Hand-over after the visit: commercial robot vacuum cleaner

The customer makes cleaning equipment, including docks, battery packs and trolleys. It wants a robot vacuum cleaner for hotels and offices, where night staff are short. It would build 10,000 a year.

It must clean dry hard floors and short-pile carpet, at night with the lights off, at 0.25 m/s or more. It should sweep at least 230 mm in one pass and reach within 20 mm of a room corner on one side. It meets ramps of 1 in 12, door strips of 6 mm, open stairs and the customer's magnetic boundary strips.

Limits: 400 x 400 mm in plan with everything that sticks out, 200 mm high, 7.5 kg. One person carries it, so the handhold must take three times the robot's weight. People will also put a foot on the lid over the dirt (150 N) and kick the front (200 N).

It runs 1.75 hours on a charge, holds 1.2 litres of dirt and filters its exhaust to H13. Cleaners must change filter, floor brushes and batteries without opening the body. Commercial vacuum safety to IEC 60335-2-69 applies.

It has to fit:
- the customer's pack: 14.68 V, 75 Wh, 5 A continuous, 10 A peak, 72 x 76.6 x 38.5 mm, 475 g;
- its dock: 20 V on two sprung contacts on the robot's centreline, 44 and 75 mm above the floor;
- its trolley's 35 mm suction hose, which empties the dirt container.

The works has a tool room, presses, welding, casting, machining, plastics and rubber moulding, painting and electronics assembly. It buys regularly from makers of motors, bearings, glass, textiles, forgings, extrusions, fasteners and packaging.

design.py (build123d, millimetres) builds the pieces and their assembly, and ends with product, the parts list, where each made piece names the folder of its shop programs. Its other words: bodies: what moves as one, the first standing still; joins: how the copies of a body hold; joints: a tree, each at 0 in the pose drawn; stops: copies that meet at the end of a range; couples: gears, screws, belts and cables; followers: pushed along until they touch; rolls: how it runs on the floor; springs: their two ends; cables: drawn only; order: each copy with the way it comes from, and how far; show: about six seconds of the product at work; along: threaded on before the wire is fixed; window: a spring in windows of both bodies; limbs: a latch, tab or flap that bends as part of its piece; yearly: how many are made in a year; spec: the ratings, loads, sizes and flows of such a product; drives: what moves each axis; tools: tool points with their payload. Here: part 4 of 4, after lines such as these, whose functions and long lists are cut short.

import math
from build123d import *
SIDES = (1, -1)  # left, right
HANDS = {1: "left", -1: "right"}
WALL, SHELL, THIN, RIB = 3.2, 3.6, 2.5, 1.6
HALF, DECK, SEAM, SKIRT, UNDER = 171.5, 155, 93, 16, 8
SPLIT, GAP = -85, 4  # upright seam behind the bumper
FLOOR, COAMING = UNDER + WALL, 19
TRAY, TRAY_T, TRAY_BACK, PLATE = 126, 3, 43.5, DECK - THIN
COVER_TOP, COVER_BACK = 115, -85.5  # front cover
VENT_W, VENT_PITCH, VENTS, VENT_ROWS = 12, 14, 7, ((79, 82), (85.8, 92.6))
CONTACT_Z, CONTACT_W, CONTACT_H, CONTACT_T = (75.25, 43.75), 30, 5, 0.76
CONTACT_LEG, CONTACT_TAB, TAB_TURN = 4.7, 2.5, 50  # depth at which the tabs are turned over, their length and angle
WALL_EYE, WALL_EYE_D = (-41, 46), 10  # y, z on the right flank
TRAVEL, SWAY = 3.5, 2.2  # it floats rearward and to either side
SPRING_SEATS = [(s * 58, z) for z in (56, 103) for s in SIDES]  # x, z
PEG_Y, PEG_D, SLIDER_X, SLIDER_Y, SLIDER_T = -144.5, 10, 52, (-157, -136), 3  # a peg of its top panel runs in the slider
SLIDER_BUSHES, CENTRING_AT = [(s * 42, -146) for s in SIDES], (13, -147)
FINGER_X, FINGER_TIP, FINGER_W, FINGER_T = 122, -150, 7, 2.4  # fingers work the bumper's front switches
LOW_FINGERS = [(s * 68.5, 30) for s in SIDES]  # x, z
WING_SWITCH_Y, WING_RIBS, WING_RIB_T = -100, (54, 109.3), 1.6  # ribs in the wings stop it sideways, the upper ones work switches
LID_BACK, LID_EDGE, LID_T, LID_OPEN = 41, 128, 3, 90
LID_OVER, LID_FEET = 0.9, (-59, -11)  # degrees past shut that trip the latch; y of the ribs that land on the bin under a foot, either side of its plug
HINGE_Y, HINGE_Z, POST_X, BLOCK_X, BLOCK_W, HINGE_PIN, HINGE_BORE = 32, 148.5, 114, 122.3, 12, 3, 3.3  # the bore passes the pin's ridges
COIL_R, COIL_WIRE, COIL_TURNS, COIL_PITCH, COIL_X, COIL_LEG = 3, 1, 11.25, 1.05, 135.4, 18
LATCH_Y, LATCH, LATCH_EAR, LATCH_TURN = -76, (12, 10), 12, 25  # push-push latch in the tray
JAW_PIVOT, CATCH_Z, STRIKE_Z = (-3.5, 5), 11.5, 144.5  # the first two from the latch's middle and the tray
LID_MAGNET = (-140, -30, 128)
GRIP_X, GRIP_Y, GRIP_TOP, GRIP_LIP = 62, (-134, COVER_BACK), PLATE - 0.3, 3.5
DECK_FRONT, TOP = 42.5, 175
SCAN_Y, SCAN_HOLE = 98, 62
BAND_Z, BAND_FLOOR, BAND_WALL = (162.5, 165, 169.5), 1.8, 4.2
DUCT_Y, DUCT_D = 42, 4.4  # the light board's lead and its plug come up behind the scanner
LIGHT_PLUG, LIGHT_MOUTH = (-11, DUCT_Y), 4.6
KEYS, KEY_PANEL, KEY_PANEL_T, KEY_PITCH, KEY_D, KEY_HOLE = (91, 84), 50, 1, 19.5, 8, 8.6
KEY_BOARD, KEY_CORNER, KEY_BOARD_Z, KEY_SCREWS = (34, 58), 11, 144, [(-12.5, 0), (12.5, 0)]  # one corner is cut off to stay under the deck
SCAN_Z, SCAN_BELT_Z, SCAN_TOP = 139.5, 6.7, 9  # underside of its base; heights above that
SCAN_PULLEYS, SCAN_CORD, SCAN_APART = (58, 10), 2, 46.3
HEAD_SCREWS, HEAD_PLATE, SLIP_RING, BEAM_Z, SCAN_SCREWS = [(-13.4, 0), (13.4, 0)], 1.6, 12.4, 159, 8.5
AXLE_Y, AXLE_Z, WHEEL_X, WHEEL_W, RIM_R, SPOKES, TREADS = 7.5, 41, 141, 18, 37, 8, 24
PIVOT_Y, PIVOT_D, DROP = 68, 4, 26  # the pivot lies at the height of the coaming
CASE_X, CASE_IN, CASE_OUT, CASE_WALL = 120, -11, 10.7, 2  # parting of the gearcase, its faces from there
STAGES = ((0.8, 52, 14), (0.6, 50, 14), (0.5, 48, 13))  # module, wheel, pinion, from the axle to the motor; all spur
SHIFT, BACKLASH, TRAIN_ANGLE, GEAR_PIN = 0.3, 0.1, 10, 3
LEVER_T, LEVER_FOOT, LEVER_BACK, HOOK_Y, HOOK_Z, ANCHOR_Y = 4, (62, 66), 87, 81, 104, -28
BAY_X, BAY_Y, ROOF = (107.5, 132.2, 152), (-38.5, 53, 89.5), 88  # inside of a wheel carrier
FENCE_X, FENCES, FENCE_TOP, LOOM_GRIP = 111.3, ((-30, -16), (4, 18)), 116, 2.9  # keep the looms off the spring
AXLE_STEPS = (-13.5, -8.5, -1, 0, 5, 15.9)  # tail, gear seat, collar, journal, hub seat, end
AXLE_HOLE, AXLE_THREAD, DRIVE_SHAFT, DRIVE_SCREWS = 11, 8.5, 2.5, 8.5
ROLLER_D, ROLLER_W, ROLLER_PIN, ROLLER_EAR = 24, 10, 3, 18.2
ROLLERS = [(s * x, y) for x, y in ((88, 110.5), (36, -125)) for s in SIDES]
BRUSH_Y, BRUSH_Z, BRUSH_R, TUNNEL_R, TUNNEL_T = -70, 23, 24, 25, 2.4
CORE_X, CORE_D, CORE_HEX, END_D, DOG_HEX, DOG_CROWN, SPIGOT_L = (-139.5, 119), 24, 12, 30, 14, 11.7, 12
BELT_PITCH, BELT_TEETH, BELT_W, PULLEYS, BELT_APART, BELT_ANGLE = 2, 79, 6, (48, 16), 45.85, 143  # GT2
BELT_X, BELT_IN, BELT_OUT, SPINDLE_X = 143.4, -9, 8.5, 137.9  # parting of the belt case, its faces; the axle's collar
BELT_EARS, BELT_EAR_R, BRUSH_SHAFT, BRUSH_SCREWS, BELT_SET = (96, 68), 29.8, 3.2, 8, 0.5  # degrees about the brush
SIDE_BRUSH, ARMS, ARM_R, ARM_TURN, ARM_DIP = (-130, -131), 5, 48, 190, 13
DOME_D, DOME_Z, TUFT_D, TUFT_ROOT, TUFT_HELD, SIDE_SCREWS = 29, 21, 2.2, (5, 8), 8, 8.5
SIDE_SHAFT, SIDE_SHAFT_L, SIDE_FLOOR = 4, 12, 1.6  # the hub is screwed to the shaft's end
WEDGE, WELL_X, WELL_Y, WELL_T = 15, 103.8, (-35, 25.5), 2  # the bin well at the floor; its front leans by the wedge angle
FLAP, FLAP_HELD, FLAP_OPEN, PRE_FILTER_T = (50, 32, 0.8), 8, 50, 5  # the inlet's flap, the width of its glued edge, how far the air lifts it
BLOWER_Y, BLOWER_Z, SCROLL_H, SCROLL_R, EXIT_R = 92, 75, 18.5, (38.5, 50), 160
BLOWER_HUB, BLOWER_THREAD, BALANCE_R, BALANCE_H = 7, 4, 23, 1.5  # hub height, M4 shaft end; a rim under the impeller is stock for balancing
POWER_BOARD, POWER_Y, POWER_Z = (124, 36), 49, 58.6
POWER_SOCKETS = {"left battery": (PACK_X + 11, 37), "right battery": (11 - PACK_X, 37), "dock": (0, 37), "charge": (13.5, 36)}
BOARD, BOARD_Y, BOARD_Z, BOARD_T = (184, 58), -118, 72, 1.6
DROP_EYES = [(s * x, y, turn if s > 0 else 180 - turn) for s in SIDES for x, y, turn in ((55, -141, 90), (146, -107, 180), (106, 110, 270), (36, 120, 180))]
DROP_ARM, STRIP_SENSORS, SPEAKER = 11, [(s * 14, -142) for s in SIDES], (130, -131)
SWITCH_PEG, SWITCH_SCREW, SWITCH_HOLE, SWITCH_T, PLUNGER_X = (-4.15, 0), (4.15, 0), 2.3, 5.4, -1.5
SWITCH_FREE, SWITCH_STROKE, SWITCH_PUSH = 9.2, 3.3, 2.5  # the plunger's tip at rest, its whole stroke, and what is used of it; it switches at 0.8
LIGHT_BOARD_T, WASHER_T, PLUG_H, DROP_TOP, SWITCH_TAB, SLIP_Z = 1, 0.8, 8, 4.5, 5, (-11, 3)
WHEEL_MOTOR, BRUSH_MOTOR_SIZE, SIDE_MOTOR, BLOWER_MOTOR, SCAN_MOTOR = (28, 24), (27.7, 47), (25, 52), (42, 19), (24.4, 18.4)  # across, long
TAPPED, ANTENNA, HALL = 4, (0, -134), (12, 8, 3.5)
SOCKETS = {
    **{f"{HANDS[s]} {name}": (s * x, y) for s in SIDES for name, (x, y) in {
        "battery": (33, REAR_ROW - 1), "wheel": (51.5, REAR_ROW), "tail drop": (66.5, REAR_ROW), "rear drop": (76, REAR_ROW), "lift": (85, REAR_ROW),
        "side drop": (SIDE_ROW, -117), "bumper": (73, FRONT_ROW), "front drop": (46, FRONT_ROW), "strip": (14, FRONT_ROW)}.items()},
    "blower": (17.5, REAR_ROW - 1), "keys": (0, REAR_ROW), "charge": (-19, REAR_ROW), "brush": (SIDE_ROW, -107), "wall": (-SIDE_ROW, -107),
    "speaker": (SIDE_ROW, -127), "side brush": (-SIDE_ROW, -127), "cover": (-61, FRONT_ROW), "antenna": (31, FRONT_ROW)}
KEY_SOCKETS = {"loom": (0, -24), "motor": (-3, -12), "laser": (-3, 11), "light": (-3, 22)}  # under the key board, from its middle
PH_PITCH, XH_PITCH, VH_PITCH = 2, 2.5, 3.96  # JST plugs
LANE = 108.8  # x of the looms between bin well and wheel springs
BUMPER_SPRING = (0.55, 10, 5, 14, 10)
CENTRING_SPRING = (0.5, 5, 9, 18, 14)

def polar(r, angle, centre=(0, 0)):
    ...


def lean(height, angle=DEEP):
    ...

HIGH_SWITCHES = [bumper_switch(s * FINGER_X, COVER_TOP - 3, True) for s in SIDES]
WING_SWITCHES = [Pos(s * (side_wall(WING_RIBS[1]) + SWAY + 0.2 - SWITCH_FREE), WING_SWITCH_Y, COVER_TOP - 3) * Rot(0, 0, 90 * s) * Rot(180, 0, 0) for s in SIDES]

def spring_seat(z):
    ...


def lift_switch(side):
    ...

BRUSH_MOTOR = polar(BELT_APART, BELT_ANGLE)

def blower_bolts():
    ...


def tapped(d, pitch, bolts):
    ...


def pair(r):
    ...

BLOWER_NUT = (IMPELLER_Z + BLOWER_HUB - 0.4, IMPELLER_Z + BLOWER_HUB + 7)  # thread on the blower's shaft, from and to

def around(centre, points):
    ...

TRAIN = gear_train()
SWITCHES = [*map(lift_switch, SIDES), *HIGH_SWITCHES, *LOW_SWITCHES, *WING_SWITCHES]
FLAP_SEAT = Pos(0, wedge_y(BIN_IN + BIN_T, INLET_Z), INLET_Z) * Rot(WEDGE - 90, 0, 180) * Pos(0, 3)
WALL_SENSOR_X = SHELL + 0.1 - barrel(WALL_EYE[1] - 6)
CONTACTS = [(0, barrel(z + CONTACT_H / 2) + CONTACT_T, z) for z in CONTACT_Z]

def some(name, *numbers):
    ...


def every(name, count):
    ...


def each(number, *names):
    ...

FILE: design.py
def made(material, finish, *names, **more):
    return {name: {"folder": name.lower().replace(" ", "_").replace("-", "_"), "material": material, "finish": finish, **more} for name in names}


def standard(size, *names):
    return {name: {"bought": size} for name in names}


def unit(title, material, finish, grams, **more):
    return {"bought": title, "material": material, "finish": finish, "grams": grams, **more}


def motor_unit(name, title, grams, bolts, moving="shaft", moving_grams=1, **more):
    return {name: unit(title, "steel", "zinc steel", grams, threads=bolts), f"{name} {moving}": unit(title, "steel", "steel", moving_grams, **more)}


def end_thread(male, d, pitch, start, end):
    return [{"male": male, "d": d, "pitch": pitch, "from": [0, 0, start], "to": [0, 0, end]}]


def hinge(name, on, at, axis=(1, 0, 0), **more):
    return {"name": name, "type": "hinge", "on": on, "moves": name, "at": list(at), "axis": list(axis), **more}


def put(copies, way=None, travel=None, **more):
    step = {"put": [copies] if isinstance(copies, str) else copies, **more}
    return {**step, "from": list(way), "travel": travel} if way else step


def group(name, *steps):
    return {"group": name, "steps": list(steps)}


UP, DOWN, LEFT, RIGHT, FRONT, BACK = (0, 0, 1), (0, 0, -1), (1, 0, 0), (-1, 0, 0), (0, -1, 0), (0, 1, 0)
GREY, DARK, BLACK, WHITE = "#4a4c54 plastic", "#35373e plastic", "#1b1c1f plastic", "#e6e4dc plastic"
WHEELS = [(k, s, HANDS[s]) for k, s in enumerate(SIDES, 1)]
SWITCH_JOINTS = [f"{hand} {use} switch" for use in ("lift", "upper bumper", "lower bumper", "wing") for hand in HANDS.values()]
MICROSWITCH = "sealed long-stroke plunger microswitch 13.3 x 5.4, 30 V 0.1 A, 2.5 overtravel, with solder tabs"
PUSH_LATCH = "push-push latch with heart cam and strike, 1.5 mm overtravel, 30 N"
SLIP_RING_UNIT = "capsule slip ring 12.4 mm, 4 ways, 2 A"

PIECES = {
    **made("PBT-GF30 V0", GREY, "Chassis"),
    **made("PC-ABS", GREY, "Top shell", "Bumper", "Bumper top", "Deck", "Turret cap"),
    **made("PC-ABS", DARK, "Bin cover"),
    **made("PC-ABS", BLACK, "Grip"),
    **made("galvanised steel DX51D", "zinc steel", "Battery cover"),
    **made("PC", "#e0141e plastic", "Light band"),
    **made("PC", BLACK, "Button panel"),
    **made("silicone", "#8b8d92 rubber", "Keypad"),
    **made("PC-ABS", BLACK, "Brush guard", "Scanner base", "Scanner rotor"),
    **made("PC-ABS", "#70737a plastic", "Bin", "Bin lid", "Filter frame"),
    **made("PBT-GF30", BLACK, "Front cover", "Wheel carrier left", "Wheel carrier right", "Pivot cap", "Roller cap", "Nozzle", "Riser duct", "Bin well"),
    **made("PA6-GF30", BLACK, "Volute", "Blower cover", "Suction duct", "Wheel", "Impeller", "Impeller shroud", "Side brush hub"),
    **made("zinc", "zinc", "Gearcase left inner", "Gearcase left outer", "Gearcase right inner", "Gearcase right outer", "Belt case", "Belt cover"),
    **made("acetal (POM)", WHITE, "Output gear", "First gear", "Brush pulley", "Motor pulley", "Brush dog", "Roller", "Bearing cap", "Bumper slider", "Guide bush"),
    **made("PA6", WHITE, "Second gear", "Drive end", "Idle end", "Hinge block"),
    **made("TPU", "#2a2a2c rubber", "Tyre", "Bin plug"),
    **made("TPE", "#c0281e rubber", "Brush blade"),
    **made("rubber EPDM", "black rubber", "Guard lip", "Inlet flap"),
    **made("foam", "#2a2a2c foam", "Inlet gasket", "Outlet gasket", "Filter gasket", "Lid gasket", "Pre-filter", "Exhaust foam", "Pack pad"),
    **made("aluminium 5052-H32", "aluminium", "Motor plate"),
    **made("aluminium 6063-T6", "aluminium", "Brush core"),
    **made("free-cutting steel 11SMnPb30", "steel", "Axle", threads=end_thread(False, 3, 0.5, AXLE_STEPS[-1], AXLE_STEPS[-1] - AXLE_THREAD)),
    **made("brass C360", "brass", "Motor pinion", "Scanner pulley"),
    **made("phosphor bronze", "nickel", "Charge contact", set=True),
    **made("spring steel", "steel", "Wheel spring", "Bumper spring", "Centring spring", "Cover spring"),
    **made("FR4", "green", "Main board", "Power board", "Key board", "Light board"),
    **standard("TAPPING 2.9x9.5", *(f"{use} screw" for use in ("Panel", "Grip", "Tray", "Hatch", "Latch", "Block", "Deck", "Key", "Case", "Carrier",
                                                             "Roller", "Nozzle", "Belt cover", "Volute", "Plate", "Mount", "Board", "Sensor"))),
    **standard("TAPPING 2.9x13", "Body screw", "Guide screw"), **standard("TAPPING 2.9x19", "Drive screw"), **standard("TAPPING 2.9x32", "Turret screw"),
    **standard("TAPPING 2.2x6.5", "Head screw", "Power screw"), **standard("TAPPING 2.2x13", "Switch screw"),
    # the machine screws are bought with a thread-locking patch
    **standard("ISO7045 M2x5", "Scanner motor screw", "Side brush screw"), **standard("ISO7045 M2.5x5", "Wheel motor screw", "Brush motor screw"),
    **standard("ISO7045 M3x6", "Side motor screw", "Blower motor screw"), **standard("ISO7045 M3x8", "Hub screw"),
    **standard("ISO7089 M4", "Impeller washer"), **standard("ISO10511 M4", "Impeller nut"), **standard("ISO2338 3x20", "Gear pin"), **standard("ISO2338 4x32", "Pivot pin"),
    "Roller pin": unit("centre-grooved pin ISO 8742 3 x 16", "steel", "steel", 0.9), "Hinge pin": unit("centre-grooved pin ISO 8742 3 x 35", "steel", "steel", 1.9),
    **standard("BEARING 686", "Tail bearing inner", "Tail bearing outer"), **standard("BEARING 688", "Axle bearing inner", "Axle bearing outer"),
    **standard("BEARING 6804", "Scanner bearing inner", "Scanner bearing outer"), **standard("MAGNET 6x3", "Cover magnet"),
    **{f"{use} washer": unit("large washer ISO 7093 M3, 9 x 0.8", "steel", "zinc steel", 0.35) for use in ("Hub", "Mount")},
    **motor_unit("Wheel motor", "brushless DC motor 28 mm with Hall encoder, 14.4 V 8 W, 3400 rpm, 0.022 N m", 78, tapped(2.5, 0.45, pair(DRIVE_SCREWS)), "rotor", 3),
    **motor_unit("Brush motor", "brushed DC motor 395, 14.4 V 15 W, 5400 rpm, 0.026 N m", 105, tapped(2.5, 0.45, pair(BRUSH_SCREWS))),
    **motor_unit("Side motor", "gear motor 25 mm, 45:1, 14.4 V 2 W, 200 rpm, 0.08 N m, D shaft tapped M2", 88, tapped(3, 0.5, pair(SIDE_SCREWS)), moving_grams=1.3,
                 threads=end_thread(False, 2, 0.4, SIDE_SHAFT_L, SIDE_SHAFT_L - 5)),
    **motor_unit("Blower motor", "brushless DC motor 42 mm, closed, sensorless, 14.4 V 60 W, 19000 rpm, 0.024 N m", 115, tapped(3, 0.5, blower_bolts()),
                 moving_grams=4, threads=end_thread(True, BLOWER_THREAD, 0.7, *BLOWER_NUT)),
    **motor_unit("Scanner motor", "brushed DC motor 24.4 x 18.4, 6 V 0.5 W, 4500 rpm, 0.001 N m", 29, tapped(2, 0.4, pair(SCAN_SCREWS)), moving_grams=0.24),
    "Brush belt": unit("timing belt round-tooth 2 mm, 6 wide, endless, 158 long, 79 teeth", "rubber", "black rubber", 1.2, flexible=True),
    "Scanner belt": unit("round silicone drive belt 2 mm, 50 Shore A, endless, 205 long", "silicone", "#c0281e rubber", 0.75, flexible=True),  # 3.5% of stretch puts 0.6 N on the motor's shaft
    "Laser head": unit("class 1 laser triangulation sensor head with light barrier for the index teeth, 5 V 1 W", "PC", BLACK, 32),
    "Slip ring": unit(SLIP_RING_UNIT, "ABS", BLACK, 4), "Slip ring rotor": unit(SLIP_RING_UNIT, "ABS", BLACK, 1),
    "Switch": unit(MICROSWITCH, "pbt", BLACK, 0.5), "Switch plunger": unit(MICROSWITCH, "pbt", "red plastic", 0.01),
    "Latch": unit(PUSH_LATCH, "acetal (POM)", BLACK, 2), "Latch jaw": unit(PUSH_LATCH, "acetal (POM)", BLACK, 0.3),
    "Latch strike": unit("strike for a push-push latch", "acetal (POM)", BLACK, 1),
    "Battery": unit("lithium-ion battery pack 4S2P 14.68 V 75 Wh, 5 A continuous, 10 A peak, with protection board and thermistor, 3 contacts", "PC-ABS V0", "#2d4f8a plastic", 475),
    "Pack socket": unit("battery blade connector, 3 ways, 4 mm pitch, 10 A, shrouded", "PA6 V0", BLACK, 1.5),
    "Drop sensor": unit("infrared reflective cliff sensor module, 3.3 V", "PC", BLACK, 2.5),
    "Strip sensor": unit("potted magnetometer module for boundary strips, 3.3 V", "PC", BLACK, 1),
    "Cover sensor": unit("potted Hall switch module, 3.3 V", "PC", BLACK, 1),
    "Wall sensor": unit("infrared distance sensor module, 10 mm barrel, 3.3 V", "PC", BLACK, 2.5),
    "Loudspeaker": unit("loudspeaker 28 mm with Mylar cone, 8 ohm 0.5 W", "zinc steel", "zinc steel", 5.5),
    "Antenna": unit("self-adhesive LTE-M antenna 60 x 14 with U.FL lead", "FR4", BLACK, 2),
    "Grommet": unit("anti-vibration rubber grommet 9 x 6.2, 2.5 mm panel", "rubber", "black rubber", 0.6),
    "Bristle strip": unit("nylon strip brush with T back, 5 x 14, cut to length", "PA6 bristles", BLACK, 8),
    "Tuft": unit("nylon bristle tuft 2.2 x 43", "PA6 bristles", BLACK, 0.2, flexible=True),
    "Filter pleats": unit("pleated H13 filter medium, 32 pleats of 17 mm, 580 cm2", "filter fleece", "white", 9),
}

BODIES = {
    "chassis": ["Chassis-1"],
    **{name: copies for k, _, hand in WHEELS for name, copies in {
        f"{hand} arm": [f"Gearcase {hand} inner-1", f"Gearcase {hand} outer-1", *each(k, "Pivot pin", "Wheel motor", "Axle bearing outer", "Tail bearing outer"),
                        *some("Gear pin", 2 * k - 1, 2 * k), *some("Wheel motor screw", 2 * k - 1, 2 * k), *some("Case screw", *range(4 * k - 3, 4 * k + 1))],
        f"{hand} wheel": each(k, "Axle", "Output gear", "Axle bearing inner", "Tail bearing inner", "Wheel", "Tyre", "Hub washer", "Hub screw"),
        f"{hand} second gear": each(k, "Second gear"), f"{hand} first gear": each(k, "First gear"),
        f"{hand} rotor": each(k, "Wheel motor rotor", "Motor pinion")}.items()},
    **{f"roller {k}": each(k, "Roller", "Roller pin") for k in range(1, 5)},
    "main brush": [*each(3, "Axle", "Axle bearing inner", "Tail bearing inner", "Hub washer", "Hub screw"), "Tail bearing inner-4",
                   *each(1, "Brush pulley", "Brush dog", "Brush core", "Drive end", "Idle end"), *every("Brush blade", 2), *every("Bristle strip", 2)],
    "brush rotor": each(1, "Brush motor shaft", "Motor pulley"),
    "side brush": [*each(1, "Side motor shaft", "Side brush hub", "Side brush screw"), *every("Tuft", ARMS)],
    "impeller": each(1, "Blower motor shaft", "Impeller", "Impeller shroud", "Impeller washer", "Impeller nut"),
    "scanner": [*each(1, "Scanner rotor", "Scanner bearing inner", "Slip ring rotor", "Laser head"), *every("Head screw", 2)],
    "scanner rotor": each(1, "Scanner motor shaft", "Scanner pulley"),
    "bumper slider": ["Bumper slider-1"],
    "bumper": [*each(1, "Bumper", "Bumper top"), *every("Panel screw", 4)],
    "bin cover": [*each(1, "Bin cover", "Latch strike", "Cover magnet"), *some("Latch screw", 3, 4), *every("Hinge block", 2), *every("Block screw", 4), *every("Hinge pin", 2)],
    "latch": ["Latch jaw-1"],
    **{name: each(k, "Switch plunger") for k, name in enumerate(SWITCH_JOINTS, 1)},
}

JOINS = [
    *([a, b, "press"] for k, _, hand in WHEELS for a, b in [
        *((pin, f"Gearcase {hand} inner-1") for pin in [*some("Gear pin", 2 * k - 1, 2 * k), f"Pivot pin-{k}"]),
        (f"Axle bearing outer-{k}", f"Gearcase {hand} outer-1"), each(k, "Output gear", "Axle"), each(k, "Wheel", "Axle"), each(k, "Hinge pin", "Hinge block")]),
    *([*each(k, ring, "Axle"), "press"] for k in (1, 2, 3) for ring in ("Axle bearing inner", "Tail bearing inner")),
    *([*each(k, "Roller pin", "Roller"), "press"] for k in range(1, 5)),
    *([*each(k, "Motor pinion", "Wheel motor rotor"), "glue"] for k in (1, 2)),
    *([tuft, "Side brush hub-1", "glue"] for tuft in every("Tuft", ARMS)),
    *([*each(1, a, b), "press"] for a, b in [
        ("Motor pulley", "Brush motor shaft"), ("Impeller", "Blower motor shaft"), ("Bin plug", "Bin lid"), ("Pre-filter", "Filter frame")]),
    ["Brush pulley-1", "Axle-3", "press"], ["Brush dog-1", "Axle-3", "press"], ["Axle bearing outer-3", "Belt case-1", "press"],
    # the tail bearings slide into their seats and find their own depth; retaining compound keeps their rings from creeping
    *([f"Tail bearing outer-{k}", seat, "glue"] for k, seat in enumerate(each(1, "Gearcase left inner", "Gearcase right inner", "Belt cover"), 1)),
    ["Tail bearing inner-4", "Idle end-1", "press"], ["Tail bearing outer-4", "Bearing cap-1", "press"],
    *([*each(k, "Tyre", "Wheel"), "overmould"] for k in (1, 2)),
    *([*each(1, a, b), "weld"] for a, b in [("Riser duct", "Nozzle"), ("Suction duct", "Blower cover"), ("Impeller shroud", "Impeller")]),
    *([*each(1, a, b), "glue"] for a, b in [
        ("Button panel", "Deck"), ("Guard lip", "Brush guard"), ("Inlet gasket", "Riser duct"), ("Outlet gasket", "Suction duct"), ("Filter gasket", "Filter frame"),
        ("Lid gasket", "Bin lid"), ("Inlet flap", "Bin"), ("Drive end", "Brush core"), ("Idle end", "Brush core"),
        ("Filter pleats", "Filter frame"), ("Exhaust foam", "Volute"), ("Loudspeaker", "Chassis"), ("Antenna", "Front cover"), ("Cover sensor", "Top shell"),
        ("Scanner pulley", "Scanner motor shaft"), ("Slip ring", "Scanner base"), ("Slip ring rotor", "Scanner rotor"),
        ("Scanner bearing outer", "Scanner base"), ("Scanner bearing inner", "Scanner rotor"), ("Cover magnet", "Bin cover"), ("Wall sensor", "Chassis")]),
    ["Exhaust foam-2", "Exhaust foam-1", "glue"], *([copy, "Chassis-1", "glue"] for copy in [*every("Strip sensor", 2), *every("Pack pad", 2)]),
    ["Brush guard-1", "Chassis-1", "snap"], *([contact, "Chassis-1", "stake"] for contact in every("Charge contact", 2)),  # the contacts' tabs are turned over
    *([header, "Power board-1", "solder"] for header in every("Pack socket", 2)),
    ["Bin lid-1", "Bin-1", "snap"], ["Filter frame-1", "Bin-1", "rests"], ["Bin-1", "Bin well-1", "rests"],
]

BIN_WAY = (0, -lean(1, WEDGE / 2), 1)
JOINTS = [
    *(joint for _, s, hand in WHEELS for joint in [
        hinge(f"{hand} arm", "chassis", (s * CASE_X, PIVOT_Y, COAMING), range=[0, DROP], lifted=True),
        *(hinge(f"{hand} {name}", f"{hand} arm", (s * CASE_X, AXLE_Y + y, AXLE_Z + z)) for name, ((y, z), _) in zip(("wheel", "second gear", "first gear", "rotor"), TRAIN))]),
    *(hinge(f"roller {k}", "chassis", (x, y, ROLLER_D / 2)) for k, (x, y) in enumerate(ROLLERS, 1)),
    hinge("main brush", "chassis", (SPINDLE_X, BRUSH_Y, BRUSH_Z)),
    hinge("brush rotor", "chassis", (BELT_X + BELT_IN, BRUSH_Y + BRUSH_MOTOR[0], BRUSH_Z + BRUSH_MOTOR[1])),
    hinge("side brush", "chassis", (*SIDE_BRUSH, DOME_Z), UP),
    hinge("impeller", "chassis", (0, BLOWER_Y, BLOWER_Z), UP),
    hinge("scanner", "chassis", (0, SCAN_Y, SCAN_Z), UP),
    hinge("scanner rotor", "chassis", (-SCAN_APART, SCAN_Y, SCAN_Z), UP),
    hinge("bin cover", "chassis", (0, HINGE_Y, HINGE_Z), RIGHT, range=[-LID_OVER, LID_OPEN], after={"latch": LATCH_TURN}, holds_by=["Latch strike-1", "Latch jaw-1"]),
    hinge("latch", "chassis", (0, LATCH_Y + JAW_PIVOT[0], TRAY + JAW_PIVOT[1]), range=[0, LATCH_TURN], holds_by=["Latch jaw-1", "Latch-1"]),
    {"name": "bumper slider", "type": "slide", "on": "chassis", "moves": "bumper slider", "at": [0, SLIDER_BUSHES[0][1], COVER_TOP], "axis": LEFT, "range": [-SWAY, SWAY]},
    {"name": "bumper", "type": "slide", "on": "bumper slider", "moves": "bumper", "at": [0, PEG_Y, COVER_TOP + SLIDER_T], "axis": BACK, "range": [0, TRAVEL]},
    *({"name": name, "type": "slide", "on": "chassis", "moves": name, "at": list((place * Pos(PLUNGER_X, SWITCH_FREE, SWITCH_T / 2)).position), "axis": way, "range": [0, SWITCH_STROKE]}
      for name, place, way in zip(SWITCH_JOINTS, SWITCHES, 2 * [FRONT] + 4 * [BACK] + [RIGHT, LEFT])),
]


def wheel_module(k, s, hand):
    out, inward = (s, 0, 0), (-s, 0, 0)
    return [
        group(f"{hand} axle", put(f"Axle-{k}"), put(f"Output gear-{k}", inward, 30), put(each(k, "Tail bearing inner", "Tail bearing outer"), inward, 20)),
        # the large bearing is pressed in by its outer ring, and its inner ring is backed while the axle goes in
        group(f"{hand} outer half", put(f"Gearcase {hand} outer-1"), put(each(k, "Axle bearing inner", "Axle bearing outer"), inward, 30), put(f"@{hand} axle", inward, 40)),
        group(f"{hand} motor", put(each(k, "Wheel motor", "Wheel motor rotor")), put(f"Motor pinion-{k}", out, 15)),
        group(f"{hand} wheel", put(f"Wheel-{k}"), put(f"Tyre-{k}", in_place="poured")),  # the tyre is injected round the wheel
        group(f"{hand} module", put(f"Gearcase {hand} inner-1"), put([f"Pivot pin-{k}", *some("Gear pin", 2 * k - 1, 2 * k)], out, 40), put(f"@{hand} motor", inward, 30),
              put(some("Wheel motor screw", 2 * k - 1, 2 * k), out, 30), put(f"First gear-{k}", out, 30), put(f"Second gear-{k}", out, 30),
              put(f"@{hand} outer half", out, 40), put(some("Case screw", *range(4 * k - 3, 4 * k + 1)), inward, 45),
              put(f"@{hand} wheel", out, 30), put(f"Hub washer-{k}", out, 20), put(f"Hub screw-{k}", out, 20)),
        put(f"@{hand} module", UP, 130), put(f"Pivot cap-{k}", path=[[0, 0, 6], [-s * 3, -40, 0], [0, 0, 100]]), put(f"Wheel carrier {hand}-1", UP, 110),
        put(some("Carrier screw", *range(5 * k - 4, 5 * k + 1)), UP, 100), put(each(k, "Switch", "Switch plunger"), UP, 30), put(f"Switch screw-{k}", UP, 30),
        put(f"Wheel spring-{k}", UP, 20)]


ORDER = [
    put("Chassis-1"), put(every("Pack pad", 2), DOWN, 50), put(every("Charge contact", 2), BACK, 20), put("Wall sensor-1", path=[[6, 0, 0], [0, 0, 70]]),
    put([*every("Drop sensor", 8), *every("Strip sensor", 2), "Loudspeaker-1"], UP, 100), put(every("Sensor screw", 8), UP, 100),
    *(put(each(k, "Switch", "Switch plunger"), UP, 100) for k in (5, 6)), put(some("Switch screw", 5, 6), UP, 100),
    *(step for wheel in WHEELS for step in wheel_module(*wheel)),
    group("spindle", put("Axle-3"), put("Brush pulley-1", LEFT, 30), put(each(3, "Tail bearing inner", "Tail bearing outer"), LEFT, 20)),
    group("brush drive", put("Belt case-1"), put(each(3, "Axle bearing inner", "Axle bearing outer"), LEFT, 30), put(each(1, "Brush motor", "Brush motor shaft"), RIGHT, 30), put(every("Brush motor screw", 2), LEFT, 30),
          put("@spindle", LEFT, 40), put("Brush belt-1", LEFT, 30), put("Motor pulley-1", LEFT, 30), put("Belt cover-1", LEFT, 30), put("Belt cover screw-1", LEFT, 30),
          put("Brush dog-1", RIGHT, 70), put("Hub washer-3", RIGHT, 70), put("Hub screw-3", RIGHT, 70)),
    group("brush deck", put("Nozzle-1"), put("Riser duct-1", UP, 20), put("Inlet gasket-1", BACK, 30), put("@brush drive", LEFT, 70), put(every("Drive screw", 2), LEFT, 40)),
    put("@brush deck", UP, 110), put(every("Nozzle screw", 5), UP, 110),
    put(each(1, "Side motor", "Side motor shaft"), UP, 100), put(every("Side motor screw", 2), DOWN, 30),
    put("Main board-1", UP, 50), put(every("Board screw", 4), UP, 50),
    group("power board", put("Power board-1"), put(every("Pack socket", 2), DOWN, 15)), put("@power board", UP, 50), put(every("Power screw", 4), UP, 50),
    put("Bin well-1", BIN_WAY, 130),
    group("impeller", put("Impeller-1"), put("Impeller shroud-1", UP, 10)),
    group("suction", put("Blower cover-1"), put("Suction duct-1", UP, 10), put("Outlet gasket-1", FRONT, 10)),
    # with its nut tight, the impeller is balanced on the motor to G6.3 (0.06 g mm) in two planes, and is not taken off again; the milled spots are left out
    group("blower", put("Volute-1"), put("Motor plate-1", UP, 30), put(every("Plate screw", 3), UP, 30), put(each(1, "Blower motor", "Blower motor shaft"), DOWN, 30),
          put(every("Blower motor screw", 3), UP, 30), put("@impeller", UP, 30), put("Impeller washer-1", UP, 20), put("Impeller nut-1", UP, 20),
          put("Exhaust foam-1", UP, 30), put("Exhaust foam-2", UP, 30), put("@suction", UP, 20), put(every("Volute screw", 4), UP, 40),
          put(some("Grommet", 1, 2), LEFT, 20), put(some("Grommet", 3, 4), RIGHT, 20)),
    put("@blower", UP, 80), put(every("Mount washer", 4), UP, 60), put(every("Mount screw", 4), UP, 60),
    group("scanner", put("Scanner base-1"), put(each(1, "Scanner bearing inner", "Scanner bearing outer"), UP, 20), put("Scanner rotor-1", UP, 20),
          put(each(1, "Slip ring", "Slip ring rotor"), DOWN, 30), put(each(1, "Scanner motor", "Scanner motor shaft"), DOWN, 20), put(every("Scanner motor screw", 2), UP, 20),
          put("Scanner pulley-1", UP, 20), put("Scanner belt-1", in_place="wound"), put("Laser head-1", UP, 20), put(every("Head screw", 2), UP, 30)),  # the endless belt is stretched on
    group("deck", put("Deck-1"), put("Button panel-1", UP, 10), put("Keypad-1", DOWN, 20), put("Key board-1", DOWN, 20), put(every("Key screw", 2), DOWN, 20),
          put("Light band-1", UP, 10), put("Light board-1", UP, 15), put("Turret cap-1", UP, 15), put("@scanner", DOWN, 40), put(every("Turret screw", 4), DOWN, 50)),
    group("top", put("Top shell-1"), put("Cover sensor-1", DOWN, 40), put(each(1, "Latch", "Latch jaw"), UP, 30), put(some("Latch screw", 1, 2), UP, 30),
          put("@deck", UP, 40), put(every("Deck screw", 4), DOWN, 70)),
    put("@top", UP, 80), put(some("Body screw", 3, 4), DOWN, 110), put(some("Tray screw", 3, 4), UP, 70),
    group("front", put("Front cover-1"), put("Antenna-1", DOWN, 30), *(put(each(k, "Switch", "Switch plunger"), DOWN, 30) for k in (3, 4, 7, 8)),
          put(some("Switch screw", 3, 4, 7, 8), DOWN, 30), put("Grip-1", UP, 20), put(every("Grip screw", 4), UP, 50),
          put("Centring spring-1", UP, 20), put("Bumper slider-1", UP, 20), put(some("Guide bush", 3, 4), UP, 20), put(some("Guide screw", 3, 4), UP, 20),
          put(some("Bumper spring", 3, 4), FRONT, 20), put("Bumper-1", FRONT, 90), put(some("Bumper spring", 1, 2), BACK, 90), put("Bumper top-1", UP, 50), put(every("Panel screw", 4), DOWN, 150)),
    # the main board lies open until now, and every loom is plugged from above; those of the front reach with it 70 mm out
    put("@front", FRONT, 110), put(some("Body screw", 1, 2), DOWN, 110), put(some("Tray screw", 1, 2), UP, 70), put(some("Guide bush", 1, 2), DOWN, 30), put(some("Guide screw", 1, 2), DOWN, 30),
    group("filter", put("Filter frame-1"), put("Filter pleats-1", FRONT, 30), put("Pre-filter-1", FRONT, 15), put("Filter gasket-1", BACK, 10)),
    group("bin lid", put("Bin lid-1"), put("Lid gasket-1", DOWN, 25), put("Bin plug-1", UP, 15)),
    group("bin", put("Bin-1"), put("Inlet flap-1", path=[[0, 15, 4], [0, 0, 60]]), put("@filter", UP, 70), put("@bin lid", UP, 25)),
    put("@bin", BIN_WAY, 170),
    group("bin cover", put("Bin cover-1"), put("Cover magnet-1", DOWN, 20), put("Latch strike-1", DOWN, 30), put(some("Latch screw", 3, 4), DOWN, 30),
          put(every("Hinge block", 2), DOWN, 30), put(every("Block screw", 4), DOWN, 30)),
    put(every("Cover spring", 2), UP, 40), put("@bin cover", UP, 60, aside={"Latch jaw-1": [0, -2.5, 0]}),
    *(put(f"Hinge pin-{k}", path=[[-s * 29.5, 0, 0], [0, 0, -4], [0, SPLIT - GAP / 2 - HINGE_Y, 0], [0, 0, 40]]) for k, s, _ in WHEELS),
    group("brush roller", put("Brush core-1"), put([*every("Brush blade", 2), *every("Bristle strip", 2)], LEFT, 270), put("Drive end-1", LEFT, 20), put("Idle end-1", RIGHT, 20),
          put(each(4, "Tail bearing inner", "Tail bearing outer"), RIGHT, 15), put("Bearing cap-1", RIGHT, 15)),
    put("@brush roller", turn={"at": [SPINDLE_X - DOG_CROWN, BRUSH_Y, BRUSH_Z], "axis": FRONT, "angle": 6}, path=[[-10, 0, -1], [0, 0, -60]]),
    *(step for k in range(1, 5) for step in [group(f"roller {k}", put(f"Roller-{k}"), put(f"Roller pin-{k}", LEFT, 20)), put(f"@roller {k}", DOWN, 30)]),
    put(every("Roller cap", 4), DOWN, 20), put(every("Roller screw", 8), DOWN, 20),
    group("guard", put("Brush guard-1"), put("Guard lip-1", DOWN, 10)), put("@guard", DOWN, 30),
    group("side brush", put("Side brush hub-1"), *(put(f"Tuft-{k + 1}", (*polar(1, ARM_TURN + 360 / ARMS * k), -lean(1, ARM_DIP)), 15) for k in range(ARMS))),
    put("@side brush", DOWN, 20), put("Side brush screw-1", DOWN, 20), put(every("Battery", 2), DOWN, 60), put("Battery cover-1", DOWN, 20), put(every("Hatch screw", 4), DOWN, 20),
]


def socket(name):
    return (*SOCKETS[name], BOARD_Z + BOARD_T + PLUG_H), UP


def power_socket(name, side=1):
    """Seen as on the left side."""
    x, y = POWER_SOCKETS[name]
    return side * x, y, POWER_Z + BOARD_T + PLUG_H


def key_socket(name, way):
    return (*around(KEYS, [KEY_SOCKETS[name]])[0], KEY_BOARD_Z - BOARD_T - PLUG_H), way


def cable(d, start, *through, end, way, on="chassis", side=1, finish="black plastic"):
    """From a socket through points of the left side, or their mirror images, to its end."""
    flip = lambda p: [side * p[0], *p[1:]]
    return {"d": d, "finish": finish, "through": [["chassis", *map(list, start)], *(["chassis", flip(p)] for p in through), [on, flip(end), flip(way)]]}


def wire(lead, way, pins, apart=(0, 0, 0), beside=0.4):
    """The red (way -1) or black (way 1) wire of a lead; pins and terminals lie so far either side of its start and end."""
    shifts = [pins, *[[beside * lead["d"]] * 3] * (len(lead["through"]) - 2), apart]
    through = [[body, list(Vector(p) + way * Vector(shift)), *rest] for (body, p, *rest), shift in zip(lead["through"], shifts)]
    return {**lead, "finish": "red plastic" if way < 0 else "black plastic", "through": through}


def twin(lead, pins, apart):
    return [wire(lead, way, pins, apart) for way in (-1, 1)]


def lane(z):
    """Along the channel between the bin well and a carrier's fences."""
    return [(LANE - 7, -66, z), *((LANE, y, z) for y in (-50, -32, -14, 2, 20))]


def side_loom(s, hand):
    eye = [(x, y, COAMING + DROP_TOP) for x, y, _ in DROP_EYES if x > 0]
    motor_y, motor_z = AXLE_Y + TRAIN[3][0][0], AXLE_Z + TRAIN[3][0][1]
    tail = polar(WHEEL_MOTOR[0] / 2, TRAIN_ANGLE + 90, (motor_y, motor_z))
    tabs = HIGH_SWITCHES[0].position.Y + SWITCH_TAB
    lead = lambda d, name, *through, **end: cable(d, socket(f"{hand} {name}"), *through, side=s, **end)
    return [
        *twin(lead(2.4, "battery", (46, -90, 101), (84, -77, 102), *lane(102), (100, 33, 97), (80, 35, 88), (60, 36, 85),
             end=power_socket(f"{hand} battery", s), way=DOWN), (VH_PITCH / 2, 0, 0), (VH_PITCH / 2, 0, 0)),
        lead(3, "wheel", (62, -89, 96), (90, -74, 96), (LANE, -42, 96), *((FENCE_X - LOOM_GRIP / 2, y, ROOF + 4) for y in (-8, 4, 18, 24)), (102, 42, 93), (88, 56, 86),
             end=(CASE_X + CASE_IN - WHEEL_MOTOR[1] - 3, *tail), way=(0, 0.2, -1), on=f"{hand} arm"),
        lead(1.6, "lift", (93, -90, 91), (118, -68, 91), (125, -42, 91), (125, 5, 91), end=(CASE_X - LEVER_T / 2 - s * PLUNGER_X, lift_switch(s).position.Y - SWITCH_TAB, ROOF + SWITCH_T / 2), way=BACK),
        lead(1.8, "rear drop", (86, -92, 95), (120, -73, 95), (129, -42, 92), (129, 72, 92), (118, 100, 82), (108, 109, 56), end=eye[2], way=DOWN),
        lead(1.8, "tail drop", (78, -94, 99), (122, -78, 99), (133, -42, 92), (133, 72, 92), (116, 104, 84), (86, 114, 66), (56, 113, 61), (40, 119, 50), end=eye[3], way=DOWN),
        lead(1.8, "side drop", (96, -118, 92), (122, -134, 88), (147, -136, 66), (149, -130, 40), (147, -118, 27), end=(eye[1][0], eye[1][1] - 3.5, COAMING + 2.5), way=(0, 1, -0.3)),
        lead(1.8, "front drop", (46, -144, 89), (46, -149.6, 80), (46, -149.6, 62), (52, -143, 40), end=eye[0], way=DOWN),
        lead(1.6, "strip", (14, -144, 89), (14, -149.6, 80), (14, -149.6, 62), end=(*STRIP_SENSORS[0], FLOOR + HALL[2]), way=DOWN),
        lead(1.6, "bumper", (70, -128, 98), (74, -108, 100), (92, -100, 102), (110, -109, 102), (119, -121, 104),
             end=(FINGER_X - s * PLUNGER_X, tabs, COVER_TOP - 3 - SWITCH_T / 2), way=FRONT),
        lead(1.6, "bumper", (66, -126, 97), (70, -102, 99), (100, -94, 101), (128, -98, 107),
             end=(WING_SWITCHES[0].position.X - SWITCH_TAB, WING_SWITCH_Y, COVER_TOP - 3 - SWITCH_T / 2), way=LEFT),
        lead(1.6, "bumper", (72, -144, 89), (72, -149.6, 80), (72, -149.6, 62), (71, -138, 50), (69, -127, 39), end=(LOW_FINGERS[0][0] + s * PLUNGER_X, tabs, LOW_FINGERS[0][1]), way=FRONT)]

# Rails. Two packs, 14.68 V, 5 A each and 10 A peak, plug into the power board. Each has a 10 A fuse, an ideal diode to VBAT, so that neither feeds the other,
# and a 2.2 A, 16.8 V charger of its own, behind a second ideal diode, on the dock's 20 V (rear contacts, 7 A fuse). The safety controller reads both thermistors and stops either charger; loom "charge".
# The robot takes 68 W on average, held there by slowing the blower to about 17,000 rpm, 110 W (7.5 A) with every drive at its rating, and 13 A with all at their limits. Looms "battery": 10 A each.
# VMOT: VBAT through two MOSFETs that the safety controller and the middle (stop) key open, 15 A. 5 V: step-down converter, 2 A. 3.3 V: regulator, 0.4 A.
# The start key or the dock turns the 5 V on, and the main controller holds it; let go, the robot is off and takes under 0.2 mA.
# Wheel motors (0.8 A, limited to 2 A): a three-phase driver each, with shunt and comparator; Hall encoders on 5 V; looms "wheel".
# Brake: three MOSFETs a wheel, biased from VBAT, short the phases whenever VMOT is open, and so in every safety stop and when the robot is off.
# Blower (4.2 A, tripped at 6 A): three interlocked MOSFET half bridges with shunt, amplifier and comparator, sensorless, loom "blower".
# Main brush (1.5 A, 2.2 A limit) and side brush (0.2 A, 0.6 A limit): H bridges with a shunt each, by which a jam is found and stopped; looms "brush", "side brush".
# Scanner motor (5 V, 0.15 A), laser head (through the slip ring), keys and light band: 5 V through the key board, loom "keys". The slip ring's four wires are drawn as two
# Eight drop sensors, lift switches, and each side's three bumper switches (opening in series, spliced at the plug): inputs of the safety controller.
# Strip, cover and wall sensors: inputs of the main controller. Loudspeaker: class D amplifier.
CABLES = [
    *(lead for s, hand in HANDS.items() for lead in side_loom(s, hand)),
    cable(3, socket("blower"), (30, -92, 104), (80, -76, 107), *lane(107), (98, 58, 98), (84, 84, 76), (58, 88, 65),
          end=(BLOWER_MOTOR[0] / 2, BLOWER_Y, BLOWER_Z - 10), way=RIGHT),
    cable(3, socket("keys"), (12, -101, 102), (52, -91, 105), (84, -80, 110), *lane(113), (99, 50, 117), end=key_socket("loom", UP)[0], way=UP),
    cable(2.6, socket("charge"), (30, -92, 104), (80, -76, 107), *lane(107), (100, 32, 101), (78, 31, 86), (40, 31, 82), (0, 33, 82), end=power_socket("charge", -1), way=DOWN, side=-1),
    *(wire(cable(2, (power_socket("dock"), UP), (14, 36, level), (60, 36, level), (82, 42, level - 4), (84, 80, 73), (84, 116, 72), *last,
                 end=(CONTACT_W / 2 + CONTACT_TAB - 0.5, y - CONTACT_LEG - CONTACT_TAB - 0.7, z - 1), way=(0, 1, 0.3), side=-1), way, (VH_PITCH / 2, 0, 0), beside=0)
      for (_, y, z), level, last, way in zip(CONTACTS, (80, 83), ([(48, 140, 62), (20, 150, 68)], [(50, 139, 52), (20, 146, 42)]), (-1, 1))),
    *twin(cable(1.8, socket("brush"), (94, -112, 93), (100, -122, 80), (92, -128, 62), (81, -123, 54),
                end=(BELT_X + BELT_IN - BRUSH_MOTOR_SIZE[1] - 2.5, BRUSH_Y + BRUSH_MOTOR[0], BRUSH_Z + BRUSH_MOTOR[1]), way=(0.6, 1, 0)),
          (0, XH_PITCH / 2, 0), (0, *polar(BRUSH_MOTOR_SIZE[0] / 3, BELT_ANGLE - 90))),
    *twin(cable(1.4, socket("side brush"), (98, -124, 94), (118, -127, 92), end=(-SIDE_BRUSH[0], SIDE_BRUSH[1], DOME_Z + SIDE_MOTOR[1] + 2.5), way=DOWN, side=-1),
          (0, XH_PITCH / 2, 0), (SIDE_MOTOR[0] / 3, 0, 0)),
    *twin(cable(1.1, socket("speaker"), (96, -124, 90), (114, -126, 76), (128, -138, 42), end=(SPEAKER[0], SPEAKER[1] - 9, FLOOR + 3.7), way=DOWN), (0, PH_PITCH / 2, 0), (1.4, 0, 0)),
    cable(1.8, socket("wall"), (98, -104, 92), (140, -82, 84), (158, -56, 72), end=(-WALL_SENSOR_X - 4, WALL_EYE[0], WALL_EYE[1] + 6), way=DOWN, side=-1),
    cable(1.6, socket("cover"), (70, -128, 100), (108, -96, 103), (130, -64, 106), (139, -48, 119), end=(-LID_MAGNET[0], LID_MAGNET[1] - HALL[1] / 2, TRAY - TRAY_T - 2), way=BACK, side=-1),
    cable(1.1, ((*SOCKETS["antenna"], BOARD_Z + BOARD_T + 2), UP), (31, -132, 90), (20, -110, 98), (-10, -104, 100), (-24, -118, 101), end=(-24, ANTENNA[1], COVER_TOP - 3.8), way=UP),
    *twin(cable(1.1, key_socket("motor", DOWN), (76, 76, 125), (30, 80, 124), (-14, 86, 123.5), (-33, 94, 120.5), end=(-SCAN_APART, SCAN_Y, SCAN_Z - SCAN_MOTOR[1] - 2), way=(-1, 0, 0.2)),
          (PH_PITCH / 2, 0, 0), (0, SCAN_MOTOR[0] / 3, 0)),
    *twin(cable(1.4, key_socket("laser", DOWN), (76, 96, 125), (30, SCAN_Y, 123), (9, SCAN_Y, 122.5), end=(0, SCAN_Y, SCAN_Z + SLIP_Z[0]), way=UP), (1.5 * PH_PITCH, 0, 0), (0, 1.5, 0)),
    *twin(cable(0.9, key_socket("light", DOWN), (72, 109, 126), (46, 116, 126), (22, 134, 129), *((x, SCAN_Y + DUCT_Y, z) for x, z in ((8, 134), (0, 148), (0, 156), (0, 164.5), (-2.4, 167.8))),
                end=(LIGHT_PLUG[0] + LIGHT_MOUTH, SCAN_Y + DUCT_Y, BAND_Z[0] + BAND_FLOOR + LIGHT_BOARD_T + 1.8), way=(-1, 0, -0.2)), (PH_PITCH / 2, 0, 0), (0, 0.5, 0)),
]

product = {
    "name": "Commercial robot vacuum cleaner, D-shaped",
    "yearly": 10000,
    "pieces": PIECES,
    "bodies": BODIES,
    "joins": JOINS,
    "joints": JOINTS,
    "stops": [
        *({"joint": f"{hand} arm", "at": at, "between": [f"Gearcase {hand} inner-1", f"Wheel carrier {hand}-1"]} for hand in HANDS.values() for at in (0, DROP)),
        {"joint": "bumper", "at": 0, "between": ["Bumper top-1", "Bumper slider-1"]}, {"joint": "bumper", "at": TRAVEL, "between": ["Bumper-1", "Chassis-1"]},
        *({"joint": "bumper slider", "at": s * SWAY, "between": ["Bumper-1", "Chassis-1"]} for s in SIDES),
        {"joint": "bin cover", "at": -LID_OVER, "between": ["Bin cover-1", "Top shell-1"]}, {"joint": "bin cover", "at": LID_OPEN, "between": ["Hinge block-1", "Top shell-1"]}],
    "couples": [
        *({"follows": f"{hand} {fast}", "drive": f"{hand} {slow}", "ratio": -wheel / pinion, "between": each(k, *gears)} for k, _, hand in WHEELS
          for (_, wheel, pinion), slow, fast, gears in zip(STAGES, ("wheel", "second gear", "first gear"), ("second gear", "first gear", "rotor"),
                                                           (("Second gear", "Output gear"), ("First gear", "Second gear"), ("Motor pinion", "First gear")))),
        {"follows": "brush rotor", "drive": "main brush", "between": ["Motor pulley-1", "Brush pulley-1"], "belt": "Brush belt-1"},
        {"follows": "scanner rotor", "drive": "scanner", "between": ["Scanner pulley-1", "Scanner rotor-1"], "belt": "Scanner belt-1"}],
    "followers": [{"joint": name, "between": [f"Switch plunger-{k}", by], "toward": -1}
                  for k, (name, by) in enumerate(zip(SWITCH_JOINTS, ["Gearcase left inner-1", "Gearcase right inner-1"] + 6 * ["Bumper-1"]), 1)],
    "springs": [
        *({"copy": f"Wheel spring-{k}", "from": ["chassis", [s * (CASE_X - LEVER_T / 2), ANCHOR_Y, HOOK_Z]], "to": [f"{hand} arm", [s * (CASE_X - LEVER_T / 2), HOOK_Y, HOOK_Z]]} for k, s, hand in WHEELS),
        *({"copy": f"Bumper spring-{k}", "from": ["bumper", [x, spring_seat(z), z]], "to": ["chassis", [x, spring_seat(z) + BUMPER_SPRING[4], z]]} for k, (x, z) in enumerate(SPRING_SEATS, 1)),
        *({"copy": f"Cover spring-{k}", "from": ["chassis", [s * COIL_X - COIL_TURNS * COIL_PITCH / 2, HINGE_Y + COIL_R, HINGE_Z - COIL_LEG]],
           "to": ["bin cover", [s * COIL_X + COIL_TURNS * COIL_PITCH / 2, HINGE_Y - COIL_LEG, HINGE_Z + COIL_R]]} for k, s, _ in WHEELS),
        {"copy": "Centring spring-1", "from": ["chassis", [*CENTRING_AT, COVER_TOP]], "to": ["bumper slider", [CENTRING_AT[0] + CENTRING_SPRING[4], CENTRING_AT[1], COVER_TOP]], "window": True}],
    "limbs": [{"name": "inlet flap", "of": "Inlet flap-1", "box": [[-FLAP[0], -FLAP[1], -1], [FLAP[0], FLAP[1] / 2 - FLAP_HELD, 2]],
               "at": list((FLAP_SEAT * Pos(0, FLAP[1] / 2 - FLAP_HELD, FLAP[2] / 2)).position), "axis": LEFT, "range": [0, FLAP_OPEN]}],
    "rolls": {"along": FRONT, "wheels": [*([f"{hand} wheel", f"Tyre-{k}"] for k, _, hand in WHEELS), *([f"roller {k}", f"Roller-{k}"] for k in range(1, 5))]},
    "drives": [
        *({"joint": f"{hand} wheel", "by": each(k, "Wheel motor", "Wheel motor rotor"), "rated": 0.8, "peak": 2, "speed": 420, "brake": True} for k, _, hand in WHEELS),  # the brake shorts the phases, also without drive power
        {"joint": "main brush", "by": each(1, "Brush motor", "Brush motor shaft"), "rated": 0.07, "peak": 0.12, "speed": 10800},
        {"joint": "side brush", "by": each(1, "Side motor", "Side motor shaft"), "rated": 0.05, "peak": 0.15, "speed": 1200},
        {"joint": "impeller", "by": each(1, "Blower motor", "Blower motor shaft"), "rated": 0.024, "peak": 0.034, "speed": 102000},
        {"joint": "scanner", "by": each(1, "Scanner motor", "Scanner motor shaft"), "rated": 0.005, "peak": 0.012, "speed": 1800}],
    "tools": [{"on": "Bin-1", "at": [0, -10, 50], "payload_kg": 0.5}],  # a full bin
    "cables": CABLES,
    "order": ORDER,
    "show": [
        {"move": {"roll": 300, "main brush": 1440, "side brush": 720, "impeller": 2160, "scanner": 720}, "seconds": 2, "steady": True},
        {"move": {"bumper": TRAVEL}, "seconds": 0.2}, {"move": {"bumper": 0, "bumper slider": SWAY}, "seconds": 0.2},
        {"move": {"roll": 0, "bumper slider": 0, "main brush": 2160, "side brush": 1080, "impeller": 3240, "scanner": 1080}, "seconds": 1.2},
        {"move": {"bin cover": -LID_OVER}, "seconds": 0.2}, {"move": {"latch": LATCH_TURN}, "seconds": 0.1}, {"move": {"bin cover": LID_OPEN}, "seconds": 1},
        {"move": {"bin cover": -LID_OVER}, "seconds": 1}, {"move": {"latch": 0}, "seconds": 0.1}, {"move": {"bin cover": 0}, "seconds": 0.1}],
    "spec": {"size": [2 * HALF, 2 * HALF, TOP], "grams": 6500, "volts": 14.68, "watts": 68, "run_hours": 1.75,
             "loads": [{"on": "Grip-1", "newtons": 190, "way": [0, -0.8, 0.6], "at": [0, GRIP_Y[0] + 8, GRIP_TOP - GRIP_LIP]},
                       {"on": "Bin cover-1", "newtons": 150, "way": list(DOWN), "at": [0, LID_FEET[0], DECK]},  # a foot
                       {"on": "Bumper-1", "newtons": 200, "way": list(BACK)}],  # a kick
             "flows": [{"of": "air", "in": [0, BRUSH_Y - 14, UNDER + 1], "out": [0, HALF - SHELL, sum(VENT_ROWS[1]) / 2], "open": {"inlet flap": FLAP_OPEN}}]},
}
